Hand-over from this week's visit. The customer rents equipment to libraries, clinics and schools. They want a mobile air purifier robot: a purifier that drives itself around a public room, cleans the air, disinfects the floor it passes over and returns to its dock. We would build 1,000 a year.

**Air:** at least 250 m³/h through the H13 cartridge they stock (320 mm across, 230 mm bore, 280 mm high, 2.1 kg). The air should also be treated against germs and odours, and nothing harmful may leave with it. Hirers change the cartridge without tools.

**Size:** no more than 560 mm across, for aisles, and 1,250 mm high, for their vans. Two people lift it, so 60 kg at most.

**Driving:** 0.4 m/s or more among people, stopping within 200 mm. It meets 1:12 ramps, where it must also park, and 5 mm door sills. It must not drive down stairs. It runs 3.5 hours per charge.

**Dock:** they keep their own. It has two contacts 28 mm apart, 242 mm above the floor, an infrared beacon, and charges 25.6 V lithium packs at up to 15 A.

**Rough handling:** hirers lean on things. Allow 200 N down on the front edge of the top. A 100 N push at the top, from any side, should not knock it over. Cups and papers get left on anything this high, and must not end up in the air outlet. It travels upright in vans that brake at up to 1 g. Anyone nearby must be able to stop it, and staff must then be able to wheel it away by hand.

**Display:** an air reading legible from 5 m.

We make indoor appliances. Our tool room builds tools that open straight, with one side movement at most. Final assembly is two fitters with hand tools.

---

**What hire work does to the numbers**

I specify 45 kg. A sum over the pieces runs nearer 50 kg, so I use 50 kg where weight hurts and 45 kg where it helps. A 1:12 ramp pulls back with 490 N × 0.083 = 41 N. The lean is 200 N at the cap's front edge, 164 mm ahead of the axis. A van braking at 1 g throws the 7.3 kg battery forward with 72 N.

**Filter above, battery below**

The lowest place for everything would be between the wheels. But with the wheels as far apart as a 500 mm body allows, only 230 mm remains between their suspension carriers, and the cartridge is 320 mm across. So the 160 mm wide battery goes there, and the filter stands above the chassis, from 372 to 652 mm. The fan sits over it and runs in cleaned air. The body is round, so it can turn on the spot in an aisle.

**A level laser and wheels that grip**

The laser scans about 172 mm above the floor. One degree of tilt would put its beam on the floor 10 m away. Sprung casters with rigid drive wheels would tilt it at every push, so four casters are rigid and the two drive wheels are sprung.

Each wheel has two 2.5 N/mm springs, compressed 11.5 mm: 57 N, plus about 42 N of its own weight, gives 100 N on the floor. It can drop 10 mm. A ramp's foot needs about 5.5 mm. At full drop the force halves to about 50 N. After 2 mm of rise a polyurethane buffer lets the wide-set wheels carry the body when it heels. Each carrier slides on two 12 mm hardened rods in four ball bushings.

Four acetal skids hang 8 mm above the floor near the rim and catch a forward or backward tip.

**The motor goes inside the wheel**

A gearmotor in line with the axle would have to fit in the 35 mm between carrier and battery. A direct-drive motor inside a 160 mm wheel needs none of that room. Climbing while accelerating at 1 m/s² takes 41 + 50 + about 10 N of rolling drag. That is 101 N × 0.08 m / 2 = 4.0 N·m a wheel, against 4.7 rated. It also needs a friction coefficient of 0.5, so ramps are best taken at steady speed.

The fixed C45 axle is weakest where its 18 mm groove leaves the carrier. With the whole robot on one wheel, 490 N × 46 mm over about 460 mm³ gives 49 MPa. Two 6804 bearings share that load.

A spring-applied 4 N·m brake on each wheel holds 2 × 4 / 0.08 = 100 N in all. Brakes of 2.5 N·m would hold 62 N, enough to park on a ramp but not to stop in time on one. The stronger springs take 10 W to open. After that the power board pulses the current down to 6 W.

**A top that people lean on**

A bare upward outlet would collect cups, so a cap covers it and the air leaves sideways. Three slim supports would be stiffer, but would break the air ring in three places. I use one broad neck at the rear and pay with a long lever: 200 N × 317 mm = 63 N·m.

The neck is a hollow 6063 extrusion and sees only about 6 MPa. The flat ring below it bends far more. At 8 mm thick it reaches about 35 MPa, and treated as a straight beam it alone lets the cap's front edge dip about 6 mm. At 4 mm the dip would be eight times that, and the light cone, 6 mm above the outlet crown, would strike it. Cap plate and head ring are therefore both 8 mm.

**The way of the air**

Two half-shells have 480 through-holes each, 16,900 mm² in all. At 300 m³/h the air enters at 4.9 m/s. It passes the cartridge, a bell mouth, a 220 mm impeller and guide vanes. A plasma cell then treats germs and odours, and a catalyst honeycomb breaks down the cell's ozone. I estimate 190 Pa of loss against 200 Pa from the fan, which is thin. That is 17 W of air power. At 45 % efficiency it takes 0.18 N·m at 2,000 rpm, against 0.3 rated.

The cartridge must seal, yet slide out. A lever turns four ramps that lift its table 6 mm and squeeze a 10 mm foam ring by 3 mm.

**Pieces for a thousand a year**

Covers are injection moulded in ABS, with at most one slide per tool. Front shell and filter door are the same moulding, which saves a large tool. Polycarbonate serves for the display band and where light passes, and flame-retardant PC-ABS round the motor and plasma cell.

Plates are laser cut: 5 mm steel at the base, where the weight is low, and aluminium above. Brackets are 2 mm galvanised sheet. The fan deck is steel too, so that the shells' magnets hold on it. Hexagon posts let a fitter hold them with a spanner.

Motors, brakes, casters, battery, sensors, computer and wheel driver are bought. So are the two 8 W ultraviolet lamps under the base, which treat the floor.

**Stopping, and moving it afterwards**

With a stop button at the rear alone, someone in front would have to reach round the tower. A second one therefore sits beside the display, 45° toward the robot's right. Each has two contacts, in series with the other button's. Any one of them cuts wheels, fan, plasma and floor lamps and closes the brakes. A separate rocker frees the brakes and keeps the drives off. Two door switches cut fan and plasma when a shell comes off. Four cliff sensors look out through the laser slot, and the middle two see the floor about 250 mm ahead of the front casters. Three more watch the rear.

Each wheel's lead leaves through the hollow axle and hangs in a loop for the suspension. One trunk climbs outside the filter seal. The cap light's lead runs inside the neck.

**Building and opening it**

Chassis and tower are built separately. Wheel drives, battery tray and strap go on the base plate, then the scanner deck with its electronics closes the bay. The tower drops on and takes four M6 screws, reached through the filter seat. The battery slides in from the rear, followed by its retainer and door. The front shell, filter and filter door come last. Two fitters can do this with hand tools if bearings, bushes, clinch nuts and clinch standoffs arrive pressed in, and the impeller welded and balanced on its motor; who does that work is still to be settled. For service, the fuses lie under a lid below the filter.

**Check against the brief**

- Width: met, about 501 mm over the service bezel. Height: met, 1,124 mm.
- Mass: met at 45 to 50 kg; to be weighed.
- Airflow: estimated at 300 m³/h; to be tested, because the pressure margin is thin.
- Germs, odours, ozone and floor disinfection: to be tested, with stray ultraviolet at the 25 mm skirt gap.
- Run time: met by calculation. 768 Wh × 0.9 / 182 W = 3.8 h with a new battery. Once it has lost 8 % of its capacity, the target is missed. It needs a 40 Ah pack, for which the wider base below has room: at 80 % capacity, 737 Wh / 182 W = 4.0 h.
- Speed: met, 0.5 m/s. Stopping: met by calculation on the level, 25 mm of delay plus 125 mm of braking = 150 mm. Met by calculation also when it comes down a 1:12 ramp on its brakes alone. Brakes of 2.5 N·m would miss it there: (62 − 41 N) / 50 kg = 0.42 m/s², about 300 mm plus the delay. Hence the 4 N·m brakes and a limit of 0.4 m/s downhill: even at 60 kg, (100 − 49 N) / 60 kg = 0.85 m/s², about 135 mm in all, though it rolls free up to 0.44 m/s in the 50 ms of delay. That needs a friction coefficient of 0.5, and on the level it nearly lifts the rear casters of a 50 kg robot and lifts those of a 45 kg one, at 2.2 m/s² against 2.1, so wet ramps and hard stops are to be tested.
- Stairs: sight exceeds stopping distance on the level; to be tested on dark floors.
- Ramp: the brakes hold 100 N against 41 N. With both wheels at full drop this needs a friction coefficient of 0.41, so wet floors are to be tested. At the ramp's crest the wheels would have to rise 5.5 mm and can rise 2, so the robot rocks over them there; also to be tested.
- Sills: to be tested rolling, where at 0.5 m/s the robot carries 6 J and the front needs under 1 J. From rest the front casters need about 110 N, against about 100 N of grip, so a standing start at a 5 mm sill fails. The controller therefore backs off 150 mm and takes it rolling; at 1 m/s² it reaches 0.5 m/s in 125 mm.
- Lean of 200 N: the robot stays upright, with 9 N·m of tipping against 52 N·m of weight. The dip is to be tested, since cap plate and fan deck add to the ring's 6 mm. Strength isn't shown yet: the front head posts press about 208 N into the 2 mm fan deck, 72 mm ahead of the tower posts. The stress from those 15 N·m has to be worked out before release, and the sheet made thicker or ribbed if it would yield.
- Push of 100 N: missed. The worst tipping line, from a rear skid to a drive wheel, is about 158 mm from the axis: 441 N × 0.158 / 1.124 = 62 N, and leaning onto the skids lowers that to an estimated 50 N. It would take 255 mm even before any lean, more than the radius of this 500 mm body. The base must grow toward 560 mm, with skids all round, and take ballast up to 60 kg: 112 N·m / 589 N = 191 mm, plus about 30 mm for the lean. Skids set in from the skin as far as now would pass by a few millimetres at best, so they must stand closer to the rim, and the push is to be tested. Ramp clearance, wheel springs and motor torque must then be reworked.
- Objects in the outlet: met for things set on top. The cap overhangs the crown, and the honeycomb stops what is poked in from the side.
- Van braking: the battery is held on every side; to be tested. The robot itself must be strapped, since 1 g would tip it. A 25 mm strap with a cam buckle must come with it, and isn't among the pieces yet. It lies in the groove round the plinth, 0.34 m up, and is tied level to the van's side. The centre of mass is at about 0.36 m, so with free wheels 490 N × 0.02 m = 10 N·m of tipping is left, against 52 N·m of weight. With the brakes closed, the floor can take 100 N of the pull, and 490 N × 0.36 m − 390 N × 0.34 m = 44 N·m is left, which is a thin margin. The plinth, held by eight screws, bears 490 N / (406 × 25 mm) = 0.05 MPa. Strap and plinth are to be tested in the customer's vans.
- Stopping by hand: met, with one button at the rear and one beside the display.
- Wheeling away: met while some charge is left. Missed with a fully flat robot off its dock, which stays braked. The brakes need a hand release that closes when let go. How one pull reaches both of them on their moving carriers has to be worked out.
- Filter change: met, no tools.
- Display: digits about 35 mm high; legibility at 5 m to be tested.
- Dock: the contacts sit at 242 mm, 28 mm apart, as asked, and two receivers find the beacon. The 25.6 V pack charges through contacts rated for the dock's 15 A. The contact faces lie about 3.5 mm behind the skin, so the reach of the dock's own contacts is to be tested.

**Too easy to tip, and braked when flat**

The model that follows doesn't yet have the wider base with its ballast and skids, the 40 Ah battery, the hand release or the van strap. These four hold up its release, and so does the fan deck's stress under the lean until it is worked out.

design.py (build123d, millimetres) builds the pieces and their assembly, and ends with product, the parts list, where each made piece names the folder of its shop programs. Its other words: bodies: what moves as one, the first standing still; joins: how the copies of a body hold; joints: a tree, each at 0 in the pose drawn; holds_by: the pair that keeps a setting, or hand, or load; lifts_off: kept on by its weight, or free to be pulled out; stops: copies that meet at the end of a range; followers: pushed along until they touch; rolls: how it runs on the floor; springs: their two ends; cables: drawn only; order: each copy with the way it comes from, and how far; show: about six seconds of the product at work; along: threaded on before the wire is fixed; bends: pressed aside as the other moves; yearly: how many are made in a year; spec: the ratings, loads, sizes and flows of such a product; drives: what moves each axis. Part 1 of 4:

FILE: design.py
"""Mobile air purifier robot: a HEPA and plasma tower on a round two-wheel chassis. It faces -y."""
import math
from functools import cache

from build123d import *
from build123d.topology import SkipClean

# The covers have their origin on the robot's axis at the floor.
# An azimuth is measured from the front toward +x. A profile lists (radius, height), with a corner radius as third value.

# ---------------------------------------------------------------- mouldings in general
WALL = 3
SEAM = 0.3
DRAFT = 1
LIP_H = 3
BOSS_D, PILOT_D = 8.4, 3.3  # for 4.2 tapping screws
SMALL_BOSS_D, SMALL_PILOT_D = 6, 2.3  # for 2.9 tapping screws
WELL_D = 11
GLUE = 0.05
CLEAR = {3: 3.4, 4: 4.5, 5: 5.5, 6: 6.6}
WIDE_CLEAR = 5  # for M4 screws far apart in a moulding
SINK_D, SINK_DEPTH = 11.6, 0.2  # an ISO 10642 M5 head lies so far under the face
PITCH = {3: 0.5, 4: 0.7, 5: 0.8, 6: 1}
PLATE_T, SHEET_T, BEND_R = 4, 2, 2

# ---------------------------------------------------------------- base covers
FLOOR_Z, FLOOR_R = 25, 227
KNEE_Z, KNEE_R = 64, 236
SKIRT_Z, SKIRT_R = 133, 243.5
SLOT_Z0, SLOT_Z1, SLOT_R = 157, 188, 237.5
SLOT_END_TOP, SLOT_END_FOOT = -36, -20
SLOT_BACK_Y, SLOT_BACK_X, SLOT_SIDE_Y, SLOT_FLANGE = -125, 85, -50, 18  # back wall of the laser slot
WAIST_Z, BASE_R, CREASE_Z = 262, 250, 266.5
SHOULDER_Z, SHOULDER_R, SHOULDER_IN_R = 303, 232.5, 203
RING_Z, RING_R, RING_TOP_Z, RING_IN_R = 320, 224, 324, 198.5
ARC_Z, ARC_FOOT_Y, ARC_TOP_Y = 283, 173, 179
HATCH_X, HATCH_Z, HATCH_BACK_Y = 64, 113, -185
SCOOP_Y, SCOOP_WALL, SCOOP_FLARE = -221, 2.5, 6
SCOOP_X, SCOOP_Z0, SCOOP_Z1, SCOOP_LAND_Z = 90, 235.5, 294, 230.4
EYE_W, EYE_H, EYE_Z, EYES_X = 142, 15, 247.5, (-32, -9, 34)
WINDOW = [(76, 188), (102, 188), (109, 208), (76, 199)]  # x, z
WINDOW_T, WINDOW_EYE = 1.5, (92, 196)
SERVICE_X, SERVICE_Z, SERVICE_Y = 73, 221, 228  # service panel at the rear
BEZEL_WALL, BEZEL_GAP, BEZEL_LAP, BEZEL_PROUD, BEZEL_FLARE = 2, 0.7, 3, 1, 3
DOOR_X, DOOR_Z0, DOOR_Z1, DOOR_SEAT_Y = 101, 77, 200, 222  # battery door under it
SONAR_AZ, SONAR_Z, SONAR_D = (125, 149, 211, 235), 165, 16
DOCK_AZ, DOCK_Z, DOCK_D = (158, 202), 238, 10  # receivers for the dock's beacon

# ---------------------------------------------------------------- tower covers
PLINTH_R, SEAT_RIM_R, SEAT_RIM_Z, PAN_Z = 203, 228, 359.5, RING_TOP_Z + SEAM + WALL
SHELL_Z0, SHELL_R0, SHELL_Z1, SHELL_R1 = 353, 233.8, 887.5, 209.5
INTAKE_Z, INTAKE_ROWS, INTAKE_RISE, INTAKE_STEP = 369, 31, 9.5, 6
INTAKE_W, INTAKE_H, INTAKE_AZ, DIMPLE_AZ = 4.4, 8, 45, 81
SHELL_WALL, SHELL_BARREL, DIMPLE_DEPTH = 3.7, 0.5, 0.8
CATCH_Z, CATCH_Y, CATCH_W, MAGNET_X, PEG_X, PEG_D, PEG_L = 677, 206.5, 96, 28, 12, 4.4, 6
MAGNET_D, MAGNET_H = 12, 6
LEDGE_R, LEDGE_T, LEDGE_AZ, SHELF_X, SHELF_Y, SHELF_EDGE, SHELF_PLAY = 222, 2.5, 60, 179, -103, 9, 1.5  # a shell stands on its ledge alone
SPACER_D, SPACER_H, SHELF_HOLE_D = 8, 6, 9  # two spacers pin the front shell by its shelves
BAND_Z0, BAND_Z1, BAND_R1, BAND_IN_R = 889, 974, 202.5, 166
DIGITS, DIGIT_PITCH, DIGIT_W, DIGIT_H, DIGIT_Z, SEGMENT_W = 4, 26.5, 17, 32, 939.5, 3.4
BARS, BAR_X, BAR_PITCH, BAR_Z, BAR_H = 5, 18, 8, 903, 14
LEGENDS, LEGEND_Z, LEGEND_H = [(-78, 6), (-71, 5), (-60.5, 11), (72, 18)], 955, 5  # x and width of the lit windows for the quantity and its unit
DIFFUSER_X, DIFFUSER_T, DISPLAY_Y, DISPLAY_W, DISPLAY_H, DISPLAY_Z = 88, 2, -178, 140, 68, 927
MASK_WALL, MASK_SIDE, MASK_DIGIT_Z, MASK_BAR_Z, MASK_LEGEND_X, MASK_LEGEND_Z = 1.8, 6.5, (920.5, 960), (894, 911.5), 82, 950
STOP_Z, STOP_D, STOP_AZ = 930, 22.25, (180, 315)  # stop buttons at the rear and beside the display
CROWN_R0, CROWN_R1, CROWN_Z = 188.5, 185, 1012
VENTS, VENT_W, VENT_Z, VENT_IN_R, VENT_TIE_R = 60, 5, 982, 100, 142
NECK_R0, NECK_R1, NECK_AZ, NECK_WALL = 143, 178, 28, 2.5
CAP_Z0, CAP_R, CAP_CREASE_Z, CAP_Z1, CAP_TOP_R = 1071, 197, 1094, 1124, 164
CAP_DISH_R, CAP_DISH_Z = 105, 1117
TRAY_Z, TRAY_IN_R, TRAY_GAP = 1064, 88, 1.6
CONE = [(0, 1018), (21, 1022), (39, 1035), (51, 1048), (67, 1058), (86, 1063)]
CONE_T, CONE_FLANGE_Z, CONE_FLANGE_R = 2, 1076, 105

# ---------------------------------------------------------------- chassis
BASE_Z, BASE_T, BASE_PLATE_R = 74, 5, 228
DECK_Z, DECK_R = 203, 232
TOP_Z, TOP_R, TOP_FLAT_Y = 296, 222, -212
BASE_TOP, DECK_TOP, TOP_TOP = BASE_Z + BASE_T, DECK_Z + PLATE_T, TOP_Z + PLATE_T
POST_AF, HEAD_POST_AF, TAP_DEPTH, DRILL_DEPTH = 16, 12, 16, 21
TRACK, WHEEL_D, WHEEL_W = 374, 160, 45
DROOP, BUMP = 10, 2  # a wheel follows a dip on its springs, and carries the body on its buffer as soon as that heels
AXLE_Z = WHEEL_D / 2
RIM_D, RIM_BORE, RIM_W, RIM_PCD, RIM_SCREWS, SPIGOT_H = 144, 130, 37, 137, 6, 2
BEARING_BORE, BEARING_D, BEARING_W, BEARING_RING_D, BEARING_AT = 20, 32, 7, 23.8, 14  # 6804-2RS
BEARING_SEAT_D, JOURNAL_D, BEARING_FLOAT = 31.98, 19.99, 0.2  # 32 N7 for the turning ring, 20 g6 for the standing one; the outer bearing stands clear of its shoulder
HUB_D, HUB_LIP_D = 40, 29
STATOR_D, STATOR_L, STATOR_BORE, STATOR_BORE_FLAT, STATOR_AT, AIR_GAP = 115, 20, 24, 11, (-7, 3), 0.6
STATOR_SEAT_D, STATOR_FLAT = STATOR_BORE - 0.06, STATOR_BORE_FLAT - GLUE  # room for retaining compound
STATOR_WINDOW_R = 25
ROD_X, ROD_Y, ROD_D, ROD_SEAT_D, ROD_SPIGOT_D, ROD_SPIGOT_L, REBOUND_BORE, REBOUND_D = 128, 45, 12, 9, 8.98, 4.5, 11.6, 24
BUSH_D, BUSH_L, BUSH_OVERSIZE, BUSH_PLAY = 19, 28, 0.04, 0.04  # KH1228 linear ball bushing
CARRIER_W, CARRIER_L, CARRIER_Z0, CARRIER_Z1, SADDLE_L, SADDLE_Z = 26, 116, 93, 153, 48, 72.4
CARRIER_AT = ROD_X + CARRIER_W / 2 - TRACK / 2
CARRIER_BACK = CARRIER_AT - CARRIER_W
AXLE_END, AXLE_TIP, AXLE_D, AXLE_FLAT, AXLE_BORE, COLLAR_D, LEAD_HOLE_D, LEAD_HOLE_AT = CARRIER_BACK - 3, 21.5, 19.8, 8, 10, 28, 9, 8.5
GROOVE_D, GROOVE_PLAY, GROOVE_CHAMFER = 18, 0.1, 0.3  # the carrier's saddle sits between two shoulders of the axle, which set the brake's gap
WHEEL_LEAD_D, PHASE_D, SENSOR_LEAD_D, LEAD_BUSH_L = 7.5, 2.2, 3.2, 6
BRAKE_D, BRAKE_L, BRAKE_PCD, BRAKE_FLANGE_D, BRAKE_FLANGE_T, BRAKE_HUB_D = 71, 18, 60, 68, 4.5, 30
CLAMP_T, CLAMP_X, CLAMP_Y = 10, 6, 16.5
SPRING_WIRE, SPRING_D, SPRING_COILS, SPRING_FREE = 1.8, 20, 7, 59  # 2.5 N/mm: with its own weight, a wheel bears 100 N on a level floor
SPRING_SEAT_T, WASHER_T = 2.5, 1.6
SPRING_Z = CARRIER_Z1 + SPRING_SEAT_T
CASTER_X, CASTER_Y, CASTER_D, CASTER_W, CASTER_TRAIL, CASTER_BOLTS, CASTER_PLATE_T, CASTER_SWEEP = 110, 135, 60, 20, 17, 40, 3, 49
SKID_Z, SKID_D = 8, 20  # the anti-tip skids clear a 5 mm step and the foot of a 5 degree ramp
CLIFF_W, CLIFF_L, CLIFF_EAR, CLIFF_EAR_T, CLIFF_SOCKET = 16, 12, 13, 3.5, 8.5
FRONT_CLIFF_AZ, FRONT_CLIFF_R, FRONT_CLIFF_Z, FRONT_CLIFF_LEAN = (-45, -14, 14, 45), 220, 192, 40  # through the laser slot they see the floor 250 ahead of the casters
REAR_CLIFF_AZ, REAR_CLIFF_R, REAR_CLIFF_Z, REAR_CLIFF_LEAN = (125, 180, 235), 208, 40, 30
BATTERY_W, BATTERY_L, BATTERY_H, BATTERY_Y = 160, 236, 115, 28
STRAP_W, STRAP_Y, STRAP_SCREW_X, STRAP_SCREW_Y, STRAP_END_X, PAD_T, PAD_SQUEEZE = 60, 72, 96, 18, 104, 3, 1
RETAINER_X, RETAINER_Z, RETAINER_NOTCH_X, RETAINER_NOTCH_Z, RETAINER_LIP_X, RETAINER_WAIST_Y = 55, 155, 25, 105, 98, 157
SCANNER_Y, SCANNER_D, SCANNER_BOLTS = -175, 70, 40
BRACKET_Y, BRACKET_X, BRACKET_Z, BRACKET_FOOT = -190, 80, 282, 26
COMPUTER_Y, DRIVER_Y, POWER_Y, POWER_W, POWER_L, STANDOFF_H, BOARD_T = -68, 30, 138, 180, 104, 8, 1.6
LAMP_Y, LAMP_L, LAMP_W, SPEAKER_Y = 42, 120, 36, 120
CABLE_HOLE_D, SMALL_HOLE_D, HEAD_HOLE_D, SCANNER_HOLE_D, ACCESS_D = 25, 18, 13, 12, 16  # a grommet's bore passes the plugs of its leads
FUSE_X, FUSE_Y, FUSE_R, LID_LAP, LID_EAR = 88, 104, 186, 6, 14  # opening over the power board
CLINCH_NUT_HOLE, CLINCH_POST_HOLE = 5.4, 4.2  # for self-clinching M4 nuts and M3 standoffs

# ---------------------------------------------------------------- air path
FILTER_D, FILTER_BORE, FILTER_H = 320, 230, 280
SEAL_R0, SEAL_R1, SEAL_T, SEAL_SQUEEZE = 132, 143, 10, 3
SEAT_Z, SEAT_STEP, LIFT = 372, 1.5, 6  # the table's top when raised, its centring step and its stroke
CAM_R, CAM_Z, CAM_WEB_Z, CAM_WEB_R, CAM_SWING, CAM_CREST = 92, 357, 346, 104, 50, 0.4
LEVER_AZ, LEVER_R, LEVER_W, GRIP_L, GRIP_H = 180 - CAM_SWING / 2, 194, (44, 14), 26, 11
GUIDE_R, GUIDE_D, GUIDE_BORE, GUIDE_Z, SLEEVE_Z, GUIDE_PLAY = 60, 16, 11.5, 360, 346, 0.5
FAN_DECK_Z, FAN_DECK_R, FAN_HOLE_R = SEAT_Z + FILTER_H + SEAL_T - SEAL_SQUEEZE, 216, 98
FAN_DECK_TOP = FAN_DECK_Z + SHEET_T
INLET_R, INLET_Z, INLET_FLANGE_R, INLET_WALL, GUARD_PITCH, GUARD_SLOT, GUARD_RINGS = 75, 722, 118, 2.5, 6, 4, 10
IMPELLER_R, IMPELLER_Z, BLADE_Z, BLADES, BLADE_T, BLADE_SWEEP = 110, 797, 730, 7, 3, 48
SHAFT_D, SHAFT_FLAT, IMPELLER_HUB_H = 8, 3.4, 18
DUCT_R0, DUCT_R1, DUCT_Z, VANES, VANE_H, VANE_T, BAFFLE_R = 163, 157.5, 957.5, 9, 35, 2.5, 146
GASKET_R0, GASKET_R1, GASKET_T = 151.5, 160.5, 8  # the duct's rim squeezes it by 2.5
CUP_R0, CUP_R1, CUP_Z0, CUP_Z1, DUCT_LEAD_Z = 68, 72, 874, 935, 866
MOTOR_D, MOTOR_Z, MOTOR_FLANGE_Z, ISOLATOR_H = 80, 808, 856, 15
PLASMA_R0, PLASMA_R1, CELL_R0, CELL_R1, GRID_R0, CERAMIC_T, GRID_T, PLASMA_CELLS = 69, 150, 88, 145, 72, 2, 0.8, 36
RIB_W, ELECTRODE_W, GRID_BAR_W = 6, 4, 1.4  # the buried electrode reaches past both edges of a grid's bar, so that its field enters the air
TAB_AZ, TAB_R, TAB_W, TERMINAL_XY, TERMINAL_H = 30, 60, 6.3, (-52, 0), 12  # 6.3 x 0.8 quick-connect tab; potted high-voltage terminal
OZONE_H, OZONE_EAR_AZ, OZONE_EAR_R, OZONE_EAR_W = 20, (20, 140, 260), 146, 10
HEAD_T = 8  # head ring and cap plate bear a hand that leans on the cap's front edge
HEAD_RING_TOP, HEAD_RING_R0, HEAD_RING_R1 = BAND_Z1 - WALL, 141, 195
CAP_PLATE_TOP, CAP_PLATE_R, LIGHT_R = 1102, 140, 48
HEAD_RING_Z, CAP_PLATE_Z = HEAD_RING_TOP - HEAD_T, CAP_PLATE_TOP - HEAD_T
PURIFIER_X, PURIFIER_Y, PURIFIER_W, PURIFIER_L = 186, -12, 36, 100


def polar(r, az):
    return r * math.sin(math.radians(az)), -r * math.cos(math.radians(az))


def around(r, azimuths):
    return [polar(r, az) for az in azimuths]


def pair(x, y):
    return [(x, y), (-x, y)]


def four(x, y, cx=0, cy=0):
    return [(cx + i * x, cy + j * y) for j in (-1, 1) for i in (1, -1)]


def between(z, r0, z0, r1, z1):
    return r0 + (r1 - r0) * (z - z0) / (z1 - z0)


def skirt_r(z):
    return between(z, KNEE_R, KNEE_Z, SKIRT_R, SKIRT_Z)


def waist_r(z):
    return between(z, SKIRT_R, SKIRT_Z, BASE_R, WAIST_Z)


def shoulder_r(z):
    return between(z, BASE_R, CREASE_Z, SHOULDER_R, SHOULDER_Z)


def shell_r(z):
    share = between(z, 0, SHELL_Z0, 1, SHELL_Z1)
    return SHELL_R0 + (SHELL_R1 - SHELL_R0) * share + 4 * SHELL_BARREL * share * (1 - share)


def band_r(z):
    return between(z, SHELL_R1, BAND_Z0, BAND_R1, BAND_Z1)


def duct_r(z):
    return between(z, DUCT_R0, FAN_DECK_TOP, DUCT_R1, DUCT_Z)


# ---------------------------------------------------------------- hole patterns
DIAGONALS = (45, 135, 225, 315)
CASTERS = four(CASTER_X, CASTER_Y)
CASTER_SCREWS = [p for c in CASTERS for p in four(CASTER_BOLTS / 2, CASTER_BOLTS / 2, *c)]
RODS = [(s * ROD_X, y) for s in (1, -1) for y in (-ROD_Y, ROD_Y)]
LOWER_POSTS = pair(104, -76) + pair(146, 134)
UPPER_POSTS = four(150, 80)
TOWER_POSTS = four(171, 80)
HEAD_POSTS = around(176, (30, 150, 210, 330))
SKIDS = pair(82, -196) + pair(58, 205)
SKIRT_WELLS = four(188, 96) + [(0, -165), (0, 185)]
HATCH_WELLS = pair(38, -203)
CLIFF_HOLES = around(REAR_CLIFF_R + (REAR_CLIFF_Z - FLOOR_Z - WALL / 2) * math.tan(math.radians(REAR_CLIFF_LEAN)), REAR_CLIFF_AZ)
FRONT_CLIFF_SCREWS, REAR_CLIFF_SCREWS = (around(math.hypot(r, CLIFF_EAR), [az + s * math.degrees(math.atan2(CLIFF_EAR, r)) for az in azimuths for s in (1, -1)])
                                         for r, azimuths in ((FRONT_CLIFF_R, FRONT_CLIFF_AZ), (REAR_CLIFF_R, REAR_CLIFF_AZ)))
LAMP_SCREWS = four(LAMP_L / 2 + 7, LAMP_Y)
SPEAKER_SCREWS = pair(30, SPEAKER_Y)
STRAP_SCREWS = four(STRAP_SCREW_X, STRAP_SCREW_Y, 0, STRAP_Y)
RETAINER_SCREWS, DOOR_SCREWS = pair(91, 93), pair(40, 145)  # x, z
SLOT_SCREWS = pair(50, -114.5) + pair(170, -73)
WAIST_SCREWS = pair(125, -160)
SCANNER_SCREWS = four(SCANNER_BOLTS / 2, SCANNER_BOLTS / 2, 0, SCANNER_Y)
BRACKET_SCREWS = pair(66, -174)
CAMERA_SCREWS, HOUSING_SCREWS = pair(45, EYE_Z), pair(62, 273)  # x, z
COMPUTER_SCREWS, DRIVER_SCREWS = four(77, 25, 0, COMPUTER_Y), four(82, 30, 0, DRIVER_Y)
POWER_HOLES = four(POWER_W / 2 - 5, POWER_L / 2 - 5) + [(0, -6)]
POWER_POSTS = [(x, POWER_Y + y) for x, y in POWER_HOLES]
SERVICE_SCREWS = pair(72, 211)
CONTACT_Z, CONTACT_SCREW_X, SWITCH_X, PORT_X, RELEASE_X = 242, 21, -47, 39.5, 59
SWITCH_HOLE, PORT_HOLE = (19.2, 13), (15, 19.4)
RING_AZ = (15, 65, 115, 165)
RING_SCREWS = around(212, [a + turn for turn in (0, 180) for a in RING_AZ])
SEAT_WELLS = around(72, DIAGONALS) + around(186, DIAGONALS)
GUIDES = around(GUIDE_R, (0, 90, 180, 270))
LID_SCREWS = pair(FUSE_X + 8, 130)
SHELL_SCREWS = pair(SHELF_X, SHELF_Y)
INLET_SCREWS = around(110, DIAGONALS)
DUCT_LUG_AZ, DUCT_LUG_R = (50, 130, 230, 310), 172
DUCT_SCREWS = around(DUCT_LUG_R, DUCT_LUG_AZ)
ISOLATORS = around(50, DIAGONALS)
PLASMA_SCREWS = around(79, (0, 120, 240))
INVERTER_SCREWS = pair(37, 0)
OZONE_SCREWS = around(OZONE_EAR_R, OZONE_EAR_AZ)
DUST_XY = (-188, 0)
DUST_SCREWS = [(DUST_XY[0], y) for y in (-20, 20)]
PURIFIER_HOLES = [(0, -32), (0, 32)]
PURIFIER_POSTS = [(PURIFIER_X + x, PURIFIER_Y + y) for x, y in PURIFIER_HOLES]
DISPLAY_HOLES = pair(DISPLAY_W / 2 - 5, 5 - DISPLAY_H / 2) + pair(DISPLAY_W / 2 - 5, 14)
CROWN_SCREWS = around(174, DIAGONALS)
NECK_SCREWS = around(NECK_R0 + 6.5, (160, 200)) + around(NECK_R1 - 6.5, (158, 202))
CAP_SCREWS = around(124, DIAGONALS)
CONE_SCREWS = around(98, (0, 120, 240))
LIGHT_POSTS = around(LIGHT_R - 6, (0, 120, 240))
BUFFERS = pair(ROD_X, 0)
SHAFT_SCREWS = four(CLAMP_X, CLAMP_Y)
RIM_HOLES = around(RIM_PCD / 2, range(0, 360, 360 // RIM_SCREWS))
BRAKE_HUB_SCREWS, BRAKE_SCREWS = around(BRAKE_PCD / 2, (0, 120, 240)), around(BRAKE_PCD / 2, (225, 315))
PROXIMITY = pair(WINDOW_EYE[0], -214)
DOOR_SWITCHES, SWITCH_HOLES = [(PEG_X, -188), (PEG_X, 188)], pair(7, 0)
SWITCH_SCREWS = [(x + dx, y) for x, y in DOOR_SWITCHES for dx, dy in SWITCH_HOLES]
DECK_GROMMETS = pair(102, -22) + pair(114, 178) + pair(182, 108)
TRUNK, NECK_LEAD, LAMP_LEAD, SPEAKER_LEAD, SCANNER_LEAD, CUP_LEAD = (178, 52), (0, 168), (96, -50), (-96, -50), (0, -152), (0, 48)
PROXIMITY_LEADS, BASE_LEADS = pair(WINDOW_EYE[0], -190), [LAMP_LEAD, SPEAKER_LEAD]

# ---------------------------------------------------------------- plugs, each from the middle of its board, and sockets
POWER_PLUGS = {"battery": (62, 36), "charger": (72, 12), "wheels": (-72, 36), "switch": (24, -1), "trunk": (72, -16), "computer": (-68, -45), "lamps": (68, -45),
               "left strip": (58, -30), "right strip": (-58, -30), "sonar 1": (84, -34), "sonar 2": (74, -32), "sonar 3": (-84, -22), "sonar 4": (-84, -34),
               "front cliff": (7, -45), "rear cliff": (-7, -45), "left proximity": (21, -45), "right proximity": (-21, -45),
               "left dock": (35, -45), "right dock": (-35, -45), "left brake": (52, -45), "right brake": (-52, -45), "brake release": (41, -25.5)}
PURIFIER_PLUGS = {"trunk": (0, 43.5), "fan": (-11, 14), "plasma": (-12, -0.5), "stop": (-12.5, 31), "display": (0, -45), "cap light": (-13, -35), "dust": (13, -20),
                  "front door": (12, 21.5), "rear door": (12, 32)}
COMPUTER_SOCKETS, SOCKET_Z = pair(15, COMPUTER_Y - 38) + four(70, 12, 0, COMPUTER_Y), DECK_TOP + 20
DRIVER_SOCKETS, DRIVER_SOCKET_Z, BATTERY_SOCKET = pair(55, 0) + pair(30, 66), DECK_TOP + 46, (40, 80)
DISPLAY_PLUG, LIGHT_PLUG = (DISPLAY_W / 2 - 5, 0), (0, LIGHT_R - 6)


# ================================================================ building blocks
def outline(points, plane=Plane.XY):
    """A face through the points; a third value rounds that corner."""
    face = Face(Wire.make_polygon([p[:2] for p in points]))
    for x, y, *radius in points:
        if radius:
            face = face.fillet_2d(radius[0], [face.vertices().sort_by_distance((x, y, 0))[0]])
    return plane * (face if face.normal_at().Z > 0 else -face)


def turned(profile, az0=None, az1=None):
    """The profile revolved about z, all round or from one azimuth to another."""
    section = outline(profile, Plane.XZ)
    if az0 is None:
        return Solid.revolve(section, 360, Axis.Z)
    return Solid.revolve(section.rotate(Axis.Z, az0 - 90), az1 - az0, Axis.Z)


def prism(points, plane, start, end):
    """An outline on the plane, from one offset along its normal to another."""
    return Solid.extrude(outline(points, plane.offset(start)), plane.z_dir * (end - start))


def pillar(d, root, tip, draft=0.6):
    """A round boss from one point to another, d across at its tip."""
    way = Vector(tip) - Vector(root)
    if not draft:
        return Solid.make_cylinder(d / 2, way.length, Plane(root, z_dir=way))
    return Solid.make_cone(d / 2 + way.length * math.tan(math.radians(draft)), d / 2, way.length, Plane(root, z_dir=way))


def pillars(d, spots, root, tip, draft=0.6):
    return [pillar(d, (x, y, root), (x, y, tip), draft) for x, y in spots]


def bores(d, spots, z0, z1):
    return pillars(d, spots, z0, z1, 0)


def pilots(spots, mouth, floor):
    """Cored holes for 4.2 tapping screws, with their draft."""
    return pillars(PILOT_D + 0.1 - 2 * abs(floor - mouth) * math.tan(math.radians(0.5)), spots, mouth, floor, 0.5)


def rib(a, b, root, tip, t=2):
    """A drafted rib from a to b in plan, t thick at its root."""
    way = Vector(*b) - Vector(*a)
    lean = 2 * abs(tip - root) * math.tan(math.radians(0.6))
    mid = (Vector(*a) + Vector(*b)) / 2
    ends = [Wire.make_rect(way.length - less, t - less, Plane((mid.X, mid.Y, z), x_dir=way, z_dir=(0, 0, 1))) for z, less in ((root, 0), (tip, lean))]
    return Solid.make_loft(ends, ruled=True)


def wells(spots, root, tip, inside=False):
    """Screw wells that stand on a wall at root and seat at tip; with inside, the room for the driver."""
    way = math.copysign(1, tip - root)
    if inside:
        return pillars(WELL_D, spots, root - way, tip - way * WALL, 1.5)
    return pillars(WELL_D + 5, spots, root + way, tip, 1.5)


def slotted(r0, r1, az0, az1, corner=0):
    """A sector of a ring, as a face."""
    with BuildSketch() as sketch:
        with BuildLine():
            for r in (r0, r1):
                ThreePointArc(*around(r, (az0, (az0 + az1) / 2, az1)))
            for az in (az0, az1):
                Line(polar(r0, az), polar(r1, az))
        make_face()
        if corner:
            fillet(sketch.vertices(), corner)
    return sketch.sketch.face()


def circles(*patterns):
    """Holes in the sketch at hand: (diameter, centres) for each pattern."""
    for d, spots in patterns:
        with Locations(*spots):
            Circle(d / 2, mode=Mode.SUBTRACT)


def bent(line, plane, start, end):
    """A strip of sheet along its middle line on the plane, from one offset to another. Each corner is a square bend."""
    points = [Vector(*p) for p in line]
    ways = [(b - a).normalized() for a, b in zip(points, points[1:])]
    sides = []
    for s in (1, -1):
        shifts = [Vector(-w.Y, w.X) * (s * SHEET_T / 2) for w in ways]
        corners = [(*tuple(p + shifts[k] + shifts[k + 1])[:2], BEND_R + SHEET_T * (s * ways[k].cross(ways[k + 1]).Z < 0)) for k, p in enumerate(points[1:-1])]
        sides.append([tuple(points[0] + shifts[0])[:2], *corners, tuple(points[-1] + shifts[-1])[:2]])
    return prism(sides[0] + sides[1][::-1], plane, start, end)


FRONT = Plane.XZ  # x and z as drawn; an offset runs toward the front
FAR = 300
LOW = (Align.CENTER, Align.CENTER, Align.MIN)
HIGH = (Align.CENTER, Align.CENTER, Align.MAX)


# ================================================================ base covers
SKIRT_SKIN = [(0, FLOOR_Z), (FLOOR_R, FLOOR_Z, 5), (KNEE_R, KNEE_Z), (SKIRT_R, SKIRT_Z)]
SKIRT_ROOM = [(SKIRT_R - WALL + 0.3, SKIRT_Z + LIP_H), (KNEE_R - WALL, KNEE_Z), (FLOOR_R - 2.4, FLOOR_Z + WALL, 4), (0, FLOOR_Z + WALL)]


def lip(r, z):
    return [(r - 1.55, z), (r - 1.6, z + LIP_H)]


def rebate(r, z):
    return [(r - 1.3, z + LIP_H + SEAM), (r - 1.25, z + SEAM)]


def hatch_room(less=0):
    top = HATCH_Z - less
    ends = [Wire.make_rect(2 * (HATCH_X - less) + more, 100 + more, Plane((0, HATCH_BACK_Y - less - 50, z))) for z, more in ((FLOOR_Z - 1, 2), (top, 0))]
    return Solid.make_loft(ends, ruled=True)


def door_room(less=0):
    """The battery door's opening, drawn at the front like the door; it is widest where skirt and waist meet."""
    half = [(DOOR_X - less, DOOR_Z0 + less), (DOOR_X + 3 - less, SKIRT_Z), (DOOR_X + 3 - less, SKIRT_Z + LIP_H + SEAM), (DOOR_X - less, DOOR_Z1 - less)]
    return prism(half + [(-x, z) for x, z in half[::-1]], FRONT, 200, FAR)


def make_skirt():
    with BuildPart() as part:
        add(turned(SKIRT_SKIN + lip(SKIRT_R, SKIRT_Z) + SKIRT_ROOM))
        # wells, ribs and openings of the underside
        add(wells(SKIRT_WELLS, FLOOR_Z, BASE_Z))
        add([rib(a, b, FLOOR_Z + 2, FLOOR_Z + 13) for a, b in [pair(140, y) for y in (-76, 76)] + [((x, -70), (x, 70)) for x in (-100, 100)]])
        add(wells(SKIRT_WELLS, FLOOR_Z, BASE_Z, True) + bores(WIDE_CLEAR, SKIRT_WELLS, FLOOR_Z, BASE_Z), mode=Mode.SUBTRACT)
        with BuildSketch(Plane.XY.offset(FLOOR_Z - 1)):
            with Locations(*CASTERS):
                Circle(CASTER_SWEEP)
            with Locations(*pair(TRACK / 2, 0)):
                RectangleRounded(WHEEL_W + 8, WHEEL_D - 18, 10)
            with Locations((0, -LAMP_Y), (0, LAMP_Y)):
                RectangleRounded(LAMP_L + 4, LAMP_W + 4, 6)
            with Locations(*CLIFF_HOLES):
                Circle(5.5)
            with Locations(*SKIDS):
                Circle(SKID_D / 2 + 1)
            with Locations((0, SPEAKER_Y)):
                with GridLocations(8, 1, 5, 1):
                    SlotOverall(32, 4, rotation=90)
        extrude(amount=2 * WALL, mode=Mode.SUBTRACT)
        add([hatch_room(), door_room().rotate(Axis.Z, 180)], mode=Mode.SUBTRACT)
    return part.part


def make_hatch():
    with BuildPart() as part:
        add(turned(SKIRT_SKIN + SKIRT_ROOM))
        add(hatch_room(0.5), mode=Mode.INTERSECT)
        add(wells(HATCH_WELLS, FLOOR_Z, BASE_Z))
        add(wells(HATCH_WELLS, FLOOR_Z, BASE_Z, True) + bores(CLEAR[4], HATCH_WELLS, FLOOR_Z, BASE_Z), mode=Mode.SUBTRACT)
    return part.part


def door_body(depth=0, beyond=5):
    """All inside the skin about the battery door, less a depth."""
    z0, z1 = DOOR_Z0 - beyond, DOOR_Z1 + beyond
    return turned([(0, z0), (skirt_r(z0) - depth, z0), (SKIRT_R - depth, SKIRT_Z), (waist_r(z1) - depth, z1), (0, z1)], -60, 60)


def door_wells(d, floor):
    return [pillar(d, (x, -BASE_R, z), (x, -DOOR_SEAT_Y - floor, z), 1.5) for x, z in DOOR_SCREWS]


def make_battery_door():
    with BuildPart() as part:
        add(door_room(0.5))
        add(door_body(WALL), mode=Mode.SUBTRACT)
        add(door_wells(WELL_D + 5, 0))
        add(door_wells(WELL_D, WALL), mode=Mode.SUBTRACT)
        add([pillar(WIDE_CLEAR, (x, -BASE_R, z), (x, -DOOR_SEAT_Y, z), 0) for x, z in DOOR_SCREWS], mode=Mode.SUBTRACT)
        add(door_body(), mode=Mode.INTERSECT)
    return part.part


def behind_slot(back):
    """In plan, all that lies behind the back wall of the laser slot, moved back by so much."""
    slope = (SLOT_SIDE_Y - SLOT_BACK_Y) / (SKIRT_R - SLOT_BACK_X)
    side = SLOT_BACK_Y + back * math.hypot(1, slope)
    knee = SLOT_BACK_X + (SLOT_BACK_Y + back - side) / slope
    half = [(knee, SLOT_BACK_Y + back), (FAR, side + slope * (FAR - SLOT_BACK_X)), (FAR, FAR)]
    return half + [(-x, y) for x, y in half[::-1]]


def slot_step(less):
    """The step that closes the laser slot, less a wall for its inside."""
    z0, z1 = SLOT_Z0 - 1 - 2 * less, SLOT_Z1 - less
    lean = (z1 - z0) * math.tan(math.radians(2 * DRAFT))
    step = Solid.make_loft([outline(behind_slot(less + back), Plane.XY.offset(z)).outer_wire() for z, back in ((z0, -lean), (z1, 0))], ruled=True)
    return step & turned([(0, z0), (SLOT_R - 3 - less, z0), (SLOT_R - 3 - less - lean, z1), (0, z1)])


def slot_end(y, way):
    """All before (way -1) or behind (1) the slanted ends of the laser slot, moved by y."""
    end = lambda z: (between(z, SLOT_END_FOOT, SKIRT_Z, SLOT_END_TOP, SLOT_Z1) + y, z)
    top = SLOT_Z1 + (way > 0)
    return prism([end(SKIRT_Z - 1), end(top), (way * FAR, top), (way * FAR, SKIRT_Z - 1)], Plane.YZ, -FAR, FAR)


SLOT_SKIN = [(SKIRT_R, SKIRT_Z + SEAM), (SKIRT_R - 0.1, SKIRT_Z + 4.5), (SLOT_R + 0.4, SLOT_Z0 - 1.3), (SLOT_R - 1.3, SLOT_Z0), (0, SLOT_Z0)]


def make_slot_floor():
    with BuildPart() as part:
        add(turned(SLOT_SKIN + [(0, SLOT_Z0 - WALL), (SLOT_R - 2.2, SLOT_Z0 - WALL), (SKIRT_R - 2.9, SKIRT_Z + LIP_H + SEAM)] + rebate(SKIRT_R, SKIRT_Z)))
        add(slot_step(0))
        add(slot_step(WALL), mode=Mode.SUBTRACT)
        add(slot_end(-0.5, 1), mode=Mode.SUBTRACT)
        add(prism(behind_slot(SLOT_FLANGE), Plane.XY, SLOT_Z1 - WALL - 1, SLOT_Z1 + 1) & pillar(2 * SLOT_R - 16, (0, 0, SLOT_Z0), (0, 0, DECK_Z), 0), mode=Mode.SUBTRACT)
        add(bores(CLEAR[4], SLOT_SCREWS, SLOT_Z0, SLOT_Z1), mode=Mode.SUBTRACT)
    return part.part


def scoop(grow, back):
    """The camera scoop, grown by so much, from its back wall out through the cover."""
    with BuildSketch() as sketch:
        with BuildLine():
            foot, knee, brow = (SCOOP_X - 1, SCOOP_Z0 + 6.5), (SCOOP_X, CREASE_Z - 2), (SCOOP_X - 22, SCOOP_Z1 - 6)
            ThreePointArc((-foot[0], foot[1]), (0, SCOOP_Z0), foot)
            ThreePointArc((-brow[0], brow[1]), (0, SCOOP_Z1), brow)
            for s in (1, -1):
                Line((s * foot[0], foot[1]), (s * knee[0], knee[1]))
                RadiusArc((s * knee[0], knee[1]), (s * brow[0], brow[1]), -s * 28)
        make_face()
        fillet(sketch.vertices().filter_by(lambda v: v.Y < foot[1] + 1), 3)
    rim, flare = sketch.wire(), math.tan(math.radians(SCOOP_FLARE))
    ends = [FRONT.offset(-y) * rim.offset_2d(grow + 0.1 + (SCOOP_Y - y) * flare, kind=Kind.INTERSECTION) for y in (SCOOP_Y + back, -BASE_R - 5)]
    return Solid.make_loft(ends, ruled=True)


def window_room(side, less=0, back=0):
    """The recess of a sensor window in the waist."""
    face = outline([(side * x, z) for x, z in WINDOW])
    face = Face(face.outer_wire().offset_2d(-less)) if less else face
    z0, z1, depth = SLOT_Z1 - 5, SLOT_Z1 + 25, WINDOW_T - back
    skin = turned([(waist_r(z0) - depth, z0), (waist_r(z0), z0), (waist_r(z1), z1), (waist_r(z1) - depth, z1)], -40, 40)
    return Solid.extrude(FRONT.offset(200) * face, (0, -50, 0)) & skin


def window_eyes():
    x, z = WINDOW_EYE
    return [prism([(s * x + i * 7, z + j * 3.5, 2) for i, j in ((-1, -1), (1, -1), (1, 1), (-1, 1))], FRONT, 215, BASE_R) for s in (1, -1)]


def sonar_place(az, z=SONAR_Z):
    """On the skin of the waist, z pointing out."""
    lean = math.degrees(math.atan2(BASE_R - SKIRT_R, WAIST_Z - SKIRT_Z))
    return Rot(0, 0, az) * Pos(0, -waist_r(z), z) * Rot(90 + lean, 0, 0)


DOCK_PLACES = [sonar_place(az, DOCK_Z) for az in DOCK_AZ]
WAIST_DRILLS = [(sonar_place(az), SONAR_D) for az in SONAR_AZ] + [(place, DOCK_D) for place in DOCK_PLACES]
WAIST_DRILLS += [(Pos(x, y, SLOT_Z1) * Rot(180, 0, 0), CLIFF_W + 6) for x, y in around(FRONT_CLIFF_R, FRONT_CLIFF_AZ)]


def service_opening(top):
    """From its sill up to that height; it widens toward the waist's rim."""
    half = between(top, SERVICE_X, SERVICE_Z, SERVICE_X + 2, WAIST_Z + LIP_H + 1)
    return [(-SERVICE_X, SERVICE_Z, 5), (SERVICE_X, SERVICE_Z, 5), (half, top), (-half, top)]


def make_waist(drilled=True):
    with BuildPart() as part:
        low, high = SKIRT_Z + LIP_H + SEAM, WAIST_Z + LIP_H
        add(turned([(SKIRT_R, SKIRT_Z + SEAM), (BASE_R, WAIST_Z), *lip(BASE_R, WAIST_Z), (waist_r(high) - WALL, high), (waist_r(low) - WALL, low), *rebate(SKIRT_R, SKIRT_Z)]))
        add(slot_end(0, -1), mode=Mode.SUBTRACT)
        with BuildSketch(Plane.XY.offset(SLOT_Z1)):  # ceiling of the laser slot
            Circle(waist_r(SLOT_Z1) - 1.6)
            add(outline(behind_slot(SLOT_FLANGE)), mode=Mode.SUBTRACT)
            with Locations((0, SLOT_END_TOP - 1)):
                Rectangle(2 * FAR, FAR, align=(Align.CENTER, Align.MIN), mode=Mode.SUBTRACT)
            circles((SCANNER_D + 4, [(0, SCANNER_Y)]))
        extrude(amount=WALL)
        add(pillars(9.5, SLOT_SCREWS, SLOT_Z1 + 1, DECK_Z) + pillars(BOSS_D, WAIST_SCREWS, SLOT_Z1 + 1, DECK_Z))
        add(pillars(CLEAR[4], SLOT_SCREWS, DECK_Z, SLOT_Z1) + pilots(WAIST_SCREWS, DECK_Z, SLOT_Z1 + 2), mode=Mode.SUBTRACT)
        add(scoop(SCOOP_WALL + SEAM, SCOOP_WALL + 1), mode=Mode.SUBTRACT)
        add([window_room(1), window_room(-1), *window_eyes()], mode=Mode.SUBTRACT)
        add(prism(service_opening(high + 1), FRONT, -FAR, -200), mode=Mode.SUBTRACT)
        add(door_room().rotate(Axis.Z, 180), mode=Mode.SUBTRACT)
        if drilled:
            add([place * pillar(d, (0, 0, -6), (0, 0, 1), 0) for place, d in WAIST_DRILLS], mode=Mode.SUBTRACT)
    return part.part


def make_sensor_window(side):
    with BuildPart() as part:
        add(window_room(side, 0.2, GLUE))
    return part.part


def make_left_sensor_window():
    return make_sensor_window(1)


def make_right_sensor_window():
    with BuildPart() as part:
        add(make_sensor_window(1))
        mirror(about=Plane.YZ, mode=Mode.REPLACE)
    return part.part


SHOULDER_SKIN = [(BASE_R + 0.1, WAIST_Z + SEAM), (BASE_R, CREASE_Z), (SHOULDER_R, SHOULDER_Z)]
SHOULDER_ROOM = [(SHOULDER_IN_R, SHOULDER_Z), (SHOULDER_IN_R, TOP_TOP), (shoulder_r(TOP_TOP) - 3.3, TOP_TOP), (shoulder_r(ARC_Z) - 3.3, ARC_Z), (BASE_R - 2.8, CREASE_Z - 0.5), (BASE_R - 2.75, WAIST_Z + LIP_H + SEAM), *rebate(BASE_R, WAIST_Z)]
BASE_SKIN = [(0, SKIRT_Z), (SKIRT_R, SKIRT_Z), (BASE_R, WAIST_Z), (BASE_R, CREASE_Z), (shoulder_r(RING_Z), RING_Z), (0, RING_Z)]


def arc_room(less=0):
    half = [(between(z, ARC_FOOT_Y, ARC_Z, ARC_TOP_Y, SHOULDER_Z) - less, z) for z in (ARC_Z + less, SHOULDER_Z + 1)]
    return prism(half + [(-y, z) for y, z in half[::-1]], Plane.YZ, 0 if less else -FAR, FAR)


def make_shoulder():
    with BuildPart() as part:
        add(turned(SHOULDER_SKIN + SHOULDER_ROOM))
        add([arc_room(), scoop(SCOOP_WALL + SEAM, SCOOP_WALL + 1), *bores(CLEAR[4], RING_SCREWS, TOP_TOP, SHOULDER_Z)], mode=Mode.SUBTRACT)
    return part.part


def make_light_arc():
    with BuildPart() as part:
        add(turned(SHOULDER_SKIN + SHOULDER_ROOM, 10, 170))
        add(arc_room(SEAM), mode=Mode.INTERSECT)
        add(bores(CLEAR[4], RING_SCREWS, TOP_TOP, SHOULDER_Z), mode=Mode.SUBTRACT)
    return part.part


RING_SKIN = [(SHOULDER_R - 0.3, SHOULDER_Z), (RING_R, RING_Z, 3), (RING_IN_R, RING_TOP_Z)]


def make_shoulder_ring():
    with BuildPart() as part:
        add(turned(RING_SKIN + [(RING_IN_R, RING_TOP_Z - WALL), (RING_R - 2, RING_Z - 2.7), (SHOULDER_R - 3.6, SHOULDER_Z)], 0.05, 179.95))
        add(pillars(BOSS_D, RING_SCREWS[:4], RING_Z, SHOULDER_Z))
        add(pilots(RING_SCREWS[:4], SHOULDER_Z, RING_Z - 0.5), mode=Mode.SUBTRACT)
    return part.part


def camera_bezel():
    """A hood over the camera, with a wing down to each corner of the scoop."""
    with BuildPart() as part:
        with BuildSketch(FRONT.offset(-SCOOP_Y - 1)) as root:
            with Locations((0, EYE_Z)):
                SlotOverall(EYE_W + 5, EYE_H + 5)
        with BuildSketch(FRONT.offset(-SCOOP_Y + 6)) as tip:
            with Locations((0, EYE_Z)):
                SlotOverall(EYE_W + 4.2, EYE_H + 4.2)
        loft(ruled=True)
        split(bisect_by=Plane((0, SCOOP_Y, EYE_Z - 2), z_dir=(0, 0.3, 1)))
        wing = [(EYE_W / 2 - 5, EYE_Z + EYE_H / 2 + 0.8), (SCOOP_X + 0.5, SCOOP_Z0 + 8)]
        add([FRONT.location * rib(*[(s * x, z) for x, z in wing], -SCOOP_Y - 1, -SCOOP_Y + 6, 2.2) for s in (1, -1)])
    return part.part


def camera_slot():
    with BuildPart() as part:
        for y, more in ((SCOOP_Y + SCOOP_WALL + 1, 0), (SCOOP_Y - 7, 0.4)):
            with BuildSketch(FRONT.offset(-y)):
                with Locations((0, EYE_Z)):
                    SlotOverall(EYE_W + more, EYE_H + more)
        loft(ruled=True)
    return part.part


def make_camera_housing():
    with BuildPart() as part:
        add(scoop(SCOOP_WALL, SCOOP_WALL))
        add(turned(BASE_SKIN), mode=Mode.INTERSECT)
        add(scoop(0, 0), mode=Mode.SUBTRACT)
        split(bisect_by=Plane.XY.offset(SCOOP_LAND_Z))  # flat for the gate
        add(camera_bezel())
        add(camera_slot(), mode=Mode.SUBTRACT)
        add([pillar(BOSS_D, (x, SCOOP_Y + 1, z), (x, BRACKET_Y, z)) for x, z in HOUSING_SCREWS])
        add([pillar(PILOT_D - 0.4, (x, BRACKET_Y, z), (x, SCOOP_Y + 2, z), 0.5) for x, z in HOUSING_SCREWS], mode=Mode.SUBTRACT)
    return part.part


# ================================================================ tower covers
SEAT_ROOM = [(0, PAN_Z), (PLINTH_R - 2.8, PAN_Z, 2), (PLINTH_R - 2.4, SEAT_RIM_Z), (SEAT_RIM_R, SEAT_RIM_Z)]


def fuse_opening(lap=0, ear=0):
    with BuildSketch() as sketch:
        Circle(FUSE_R + lap)
        with Locations((0, FUSE_Y - lap)):
            Rectangle(2 * (FUSE_X + ear), FAR, align=(Align.CENTER, Align.MIN), mode=Mode.INTERSECT)
        fillet(sketch.vertices(), 6)
    return sketch.sketch.face()


def make_filter_seat():
    """The dark plinth, on whose rim the shells stand. Inside it is a pan for the filter lift"""
    under, foot, race, stop = SEAT_RIM_Z - WALL, PAN_Z - WALL, CAM_R - WALL / 2 - 0.15, CAM_SWING / 2
    with BuildPart() as part:
        add(turned(SEAT_ROOM + [(SEAT_RIM_R - 0.1, under), (PLINTH_R + 0.4, under), (PLINTH_R, foot, 2), (0, foot)]))
        add([ring(2 * race - 4, 2 * race, PAN_Z, PAN_Z + WALL), turned([(race - 1, PAN_Z), (race + 9, PAN_Z), (race + 9, PAN_Z + WALL), (race - 1, PAN_Z + WALL)], stop - 1, stop + 1)])
        add(wells(SEAT_WELLS, PAN_Z, TOP_TOP) + pillars(GUIDE_D, GUIDES, PAN_Z - 1, GUIDE_Z) + pillars(SMALL_BOSS_D, LID_SCREWS, foot + 1, foot - 7))
        add(wells(SEAT_WELLS, PAN_Z, TOP_TOP, True) + bores(WIDE_CLEAR, SEAT_WELLS, TOP_TOP, PAN_Z), mode=Mode.SUBTRACT)
        add(pillars(GUIDE_BORE, GUIDES, foot, GUIDE_Z - 2) + pillars(SMALL_PILOT_D - 0.1, LID_SCREWS, foot - 7, PAN_Z), mode=Mode.SUBTRACT)
        add(bores(POST_AF + 4, TOWER_POSTS, foot, PAN_Z) + bores(CABLE_HOLE_D - 4, [TRUNK], foot, PAN_Z), mode=Mode.SUBTRACT)
        add(bores(ACCESS_D, UPPER_POSTS, foot, PAN_Z), mode=Mode.SUBTRACT)  # for the four screws that hold the tower on the base
        extrude(Plane.XY.offset(foot) * fuse_opening(), amount=WALL, dir=(0, 0, 1), mode=Mode.SUBTRACT)
    return part.part


def make_fuse_lid():
    plan = fuse_opening(LID_LAP, LID_EAR)
    with BuildPart() as part:
        with BuildSketch():
            add(plan)
            circles((CLEAR[3] + 0.6, LID_SCREWS))
        extrude(amount=SHEET_T)
    return part.part


def make_lift_cam():
    """Its lever turns four ramps under the table's ribs. Past a crest the ribs drop onto flats, where the seal's pressure keeps them"""
    web, half, end = CAM_WEB_Z + WALL, WALL / 2, CAM_SWING / 2
    steps = [(-end - 6, web - 1), (-end - 4, CAM_Z - LIFT), (2 - end, CAM_Z - LIFT), (end - 4, CAM_Z + CAM_CREST), (end - 2, CAM_Z), (end + 4, CAM_Z), (end + 6, web - 1)]
    wall = turned([(CAM_R - half, web - 1), (CAM_R + half, web - 1), (CAM_R + half - 0.1, CAM_Z + 1), (CAM_R - half + 0.1, CAM_Z + 1)], -45, 45)
    ramp = prism([(polar(CAM_R, az)[0], z) for az, z in steps], FRONT, 0, FAR) & wall
    with BuildPart() as part:
        add(turned([(CAM_R - half + 0.2, PAN_Z), (CAM_R + half - 0.2, PAN_Z), (CAM_R + half, CAM_WEB_Z), (CAM_WEB_R, CAM_WEB_Z), (CAM_WEB_R, web), (CAM_R - half, web), (CAM_R - half, CAM_WEB_Z)]))
        add([ramp.rotate(Axis.Z, az - end) for az in DIAGONALS])
        root, tip = LEVER_W[0] / 2, LEVER_W[1] / 2
        add(prism([(-root, -CAM_R - 4), (root, -CAM_R - 4), (tip, -LEVER_R, 4), (-tip, -LEVER_R, 4)], Plane.XY, CAM_WEB_Z, web).rotate(Axis.Z, LEVER_AZ))
        add([rib(polar(LEVER_R - GRIP_L, LEVER_AZ), polar(LEVER_R - 1, LEVER_AZ), z, z + way * GRIP_H, WALL) for z, way in ((web, 1), (CAM_WEB_Z, -1))])
        notch = [(CAM_R - 3, PAN_Z), (CAM_R + 3, PAN_Z), (CAM_R + 3, PAN_Z + WALL + SEAM), (CAM_R - 3, PAN_Z + WALL + SEAM)]
        add(turned(notch, -end - 1, end + 1), mode=Mode.SUBTRACT)  # its ends meet the pan's stop
    return part.part


TABLE_R, TABLE_DISC_R = FILTER_D / 2 - 2, FILTER_BORE / 2 - 1
TABLE_SKIN = [(0, SEAT_Z + SEAT_STEP), (TABLE_DISC_R - 4, SEAT_Z + SEAT_STEP), (TABLE_DISC_R, SEAT_Z), (TABLE_R, SEAT_Z)]


def make_filter_table():
    """Lowered, it lets the cartridge slide in clear of the seal and drop round its raised disc"""
    under, bore = SEAT_Z + SEAT_STEP - WALL, GUIDE_D + GUIDE_PLAY - 0.2
    with BuildPart() as part:
        add(turned(TABLE_SKIN + [(r, z - WALL) for r, z in TABLE_SKIN[::-1]]))
        add([rib(polar(12, az), polar(TABLE_R - 6, az), SEAT_Z - 1, CAM_Z, 2.6) for az in DIAGONALS])
        add([rib(polar(12, az + 45), polar(TABLE_R - 6, az + 45), SEAT_Z - 1, CAM_Z + LIFT + 1) for az in DIAGONALS])
        add(pillars(bore + 4.5, GUIDES, under + 1, SLEEVE_Z))
        add(pillars(bore, GUIDES, SLEEVE_Z, under), mode=Mode.SUBTRACT)
    return part.part

def intake(az0, az1):
    """Azimuth and height of the staggered lattice, between two angles from the front."""
    spots = [((col + row % 2 / 2) * INTAKE_STEP, INTAKE_Z + row * INTAKE_RISE) for row in range(INTAKE_ROWS) for col in range(-15, 15)]
    return [(az, z) for az, z in spots if az0 < abs(az) <= az1]


DIAMOND = [(-INTAKE_W / 2, 0), (0, -INTAKE_H / 2), (INTAKE_W / 2, 0), (0, INTAKE_H / 2)]


@cache
def dimple(az):
    """A pyramid that grows flatter toward the side, so that it draws toward the front"""
    depth = min(DIMPLE_DEPTH, INTAKE_W / 2 * math.tan(math.radians(88 - az)))
    return Solid.make_loft([outline([(1.4 * x, 1.4 * z) for x, z in DIAMOND], FRONT.offset(0.4 * depth)).outer_wire(), Vertex(0, depth, 0)], ruled=True)


def dimples():
    """Toward the sides the lattice runs on as blind marks."""
    lean = math.degrees(math.atan2(SHELL_R0 - SHELL_R1, SHELL_Z1 - SHELL_Z0))
    return [dimple(abs(az)).moved(Rot(0, 0, az) * Pos(0, -shell_r(z), z) * Rot(-lean, 0, 0)) for az, z in intake(INTAKE_AZ, DIMPLE_AZ)]


def intake_holes():
    hole = prism(DIAMOND, FRONT, -11, 6)
    return [hole.moved(Pos(*polar(shell_r(z), az), z)) for az, z in intake(-1, INTAKE_AZ)]


def belts(depth):
    """The shell's slight barrel, as cones that meet between the rows of holes"""
    return [(shell_r(z) - depth, z) for z in (INTAKE_Z + (row + 0.5) * INTAKE_RISE for row in (6, 14, 22, 30, 33, 40, 47))]


SHELL_LAP_Z, SHELL_AZ = SHELL_Z1 - LIP_H, 89.92
SHELL_SKIN = [(SHELL_R0 - 8, SHELL_Z0), (SHELL_R0, SHELL_Z0, 7), *belts(0), (SHELL_R1, SHELL_Z1), (SHELL_R1 - 1.4, SHELL_Z1)]
SHELL_ROOM = [(SHELL_R1 - 1.3, SHELL_LAP_Z), (shell_r(SHELL_LAP_Z) - SHELL_WALL, SHELL_LAP_Z), *belts(SHELL_WALL)[::-1], (SHELL_R0 - SHELL_WALL - 0.15, SHELL_Z0 + WALL, 3.3), (SHELL_R0 - 8, SHELL_Z0 + WALL)]


def shell_catches():
    """Two magnet cups and two pegs that meet a tab of the fan deck"""
    root = -shell_r(CATCH_Z) + 2
    with BuildPart() as part:
        add([pillar(MAGNET_D + 4, (x, root + 2, z), (x, -CATCH_Y - SEAM, z), 1) for x, z in pair(MAGNET_X, CATCH_Z)])
        add([pillar(PEG_D - 0.4, (x, root, z), (x, -CATCH_Y + PEG_L, z), 1) for x, z in pair(PEG_X, CATCH_Z)])
    return part.part


def magnet_pockets():
    return [pillar(MAGNET_D + 2 * GLUE, (x, -CATCH_Y - MAGNET_H, z), (x, -CATCH_Y, z), 0) for x, z in pair(MAGNET_X, CATCH_Z)]


SHELF_Z = FAN_DECK_Z - SHELF_PLAY


def shell_rests():
    """The ledge that stands on the plinth's rim, and two shelves that pass clear under the fan deck, led in by a chamfer"""
    foot, wall, low = shell_r(SEAT_RIM_Z) - 2, shell_r(SHELF_Z) - 2, SHELF_Z - WALL
    ledge = turned([(LEDGE_R, SEAT_RIM_Z + 0.5), (LEDGE_R + 2, SEAT_RIM_Z), (foot, SEAT_RIM_Z), (foot, SEAT_RIM_Z + LEDGE_T + 0.5), (LEDGE_R, SEAT_RIM_Z + LEDGE_T - 0.5)], -LEDGE_AZ, LEDGE_AZ)
    root, tip = SHELF_Y - 4 * SHELF_EDGE, SHELF_Y + SHELF_EDGE
    section = [(root, low - 0.4), (tip, low + 0.1), (tip, SHELF_Z - 1.4), (tip - 3, SHELF_Z - 0.4), (root, SHELF_Z)]
    wedge = prism(section, Plane.YZ, -FAR, FAR) & pillar(2 * wall, (0, 0, low - 1), (0, 0, FAN_DECK_TOP), 0)
    plan = [(SHELF_X - SHELF_EDGE, tip), (FAR, tip), (FAR, root), (SHELF_X - SHELF_EDGE - 1, root)]
    return [ledge, *[prism([(s * x, y) for x, y in plan], Plane.XY, low - 1, FAN_DECK_TOP) & wedge for s in (1, -1)]]


@cache
def make_shell(drilled=True):
    """One moulding is both the front shell and, turned round, the filter door."""
    with SkipClean(), BuildPart() as part:
        add(turned(SHELL_SKIN + SHELL_ROOM, -SHELL_AZ, SHELL_AZ))
        add([shell_catches(), *shell_rests()])
        if drilled:
            add(bores(SHELF_HOLE_D, SHELL_SCREWS, SHELF_Z - WALL - 1, SHELF_Z), mode=Mode.SUBTRACT)
        add(magnet_pockets() + intake_holes() + dimples(), mode=Mode.SUBTRACT)
    return part.part


def segments():
    """Middle, length and angle of each bar of the display: four digits over the fan's level."""
    bars = []
    for k in range(DIGITS):
        x = (k - (DIGITS - 1) / 2) * DIGIT_PITCH
        bars += [(x, DIGIT_Z + j * DIGIT_H / 2, DIGIT_W - 4.5, 0) for j in (1, 0, -1)]
        bars += [(sx, sz, DIGIT_H / 2 - 3.5, 90) for sx, sz in four(DIGIT_W / 2, DIGIT_H / 4, x, DIGIT_Z)]
    return bars + [(s * (BAR_X + k * BAR_PITCH), BAR_Z, BAR_H + k, 90) for s in (-1, 1) for k in range(BARS)]


def display_bars(less=0):
    """The bars, the four-bladed fan sign and the legends' windows, drawn through the band from the front."""
    fan = [(6 * math.cos(math.radians(a)), BAR_Z + 6 * math.sin(math.radians(a)), 8, a + 35) for a in range(0, 360, 90)]
    with BuildPart() as part:
        with BuildSketch(FRONT.offset(182)):
            for x, z, length, angle in segments() + fan:
                with Locations((x, z)):
                    SlotOverall(length - 2 * less, SEGMENT_W - 2 * less, rotation=angle)
            for x, width in LEGENDS:
                with Locations((x, LEGEND_Z)):
                    RectangleRounded(width - 2 * less, LEGEND_H - 2 * less, 2 - less)
        extrude(amount=30)
    return part.part


def band_layer(depth0, depth1):
    z0, z1 = BAND_Z0 + 3, HEAD_RING_Z - 1
    return turned([(band_r(z0) - depth1, z0), (band_r(z0) - depth0, z0), (band_r(z1) - depth0, z1), (band_r(z1) - depth1, z1)], -40, 40)


def stop_place(az):
    """On the band, z pointing out."""
    lean = math.degrees(math.atan2(SHELL_R1 - BAND_R1, BAND_Z1 - BAND_Z0))
    return Rot(0, 0, az - 180) * Pos(0, band_r(STOP_Z), STOP_Z) * Rot(lean - 90, 0, 0)


BAND_SKIN = [(SHELL_R1, BAND_Z0), (band_r(BAND_Z1 - 4), BAND_Z1 - 4), (BAND_R1 - 5, BAND_Z1)]


def neck_room(grow, z0, z1):
    face = slotted(NECK_R0, NECK_R1, 180 - NECK_AZ, 180 + NECK_AZ, 5)
    return Solid.extrude(Plane.XY.offset(z0) * Face(face.outer_wire().offset_2d(grow)), (0, 0, z1 - z0))
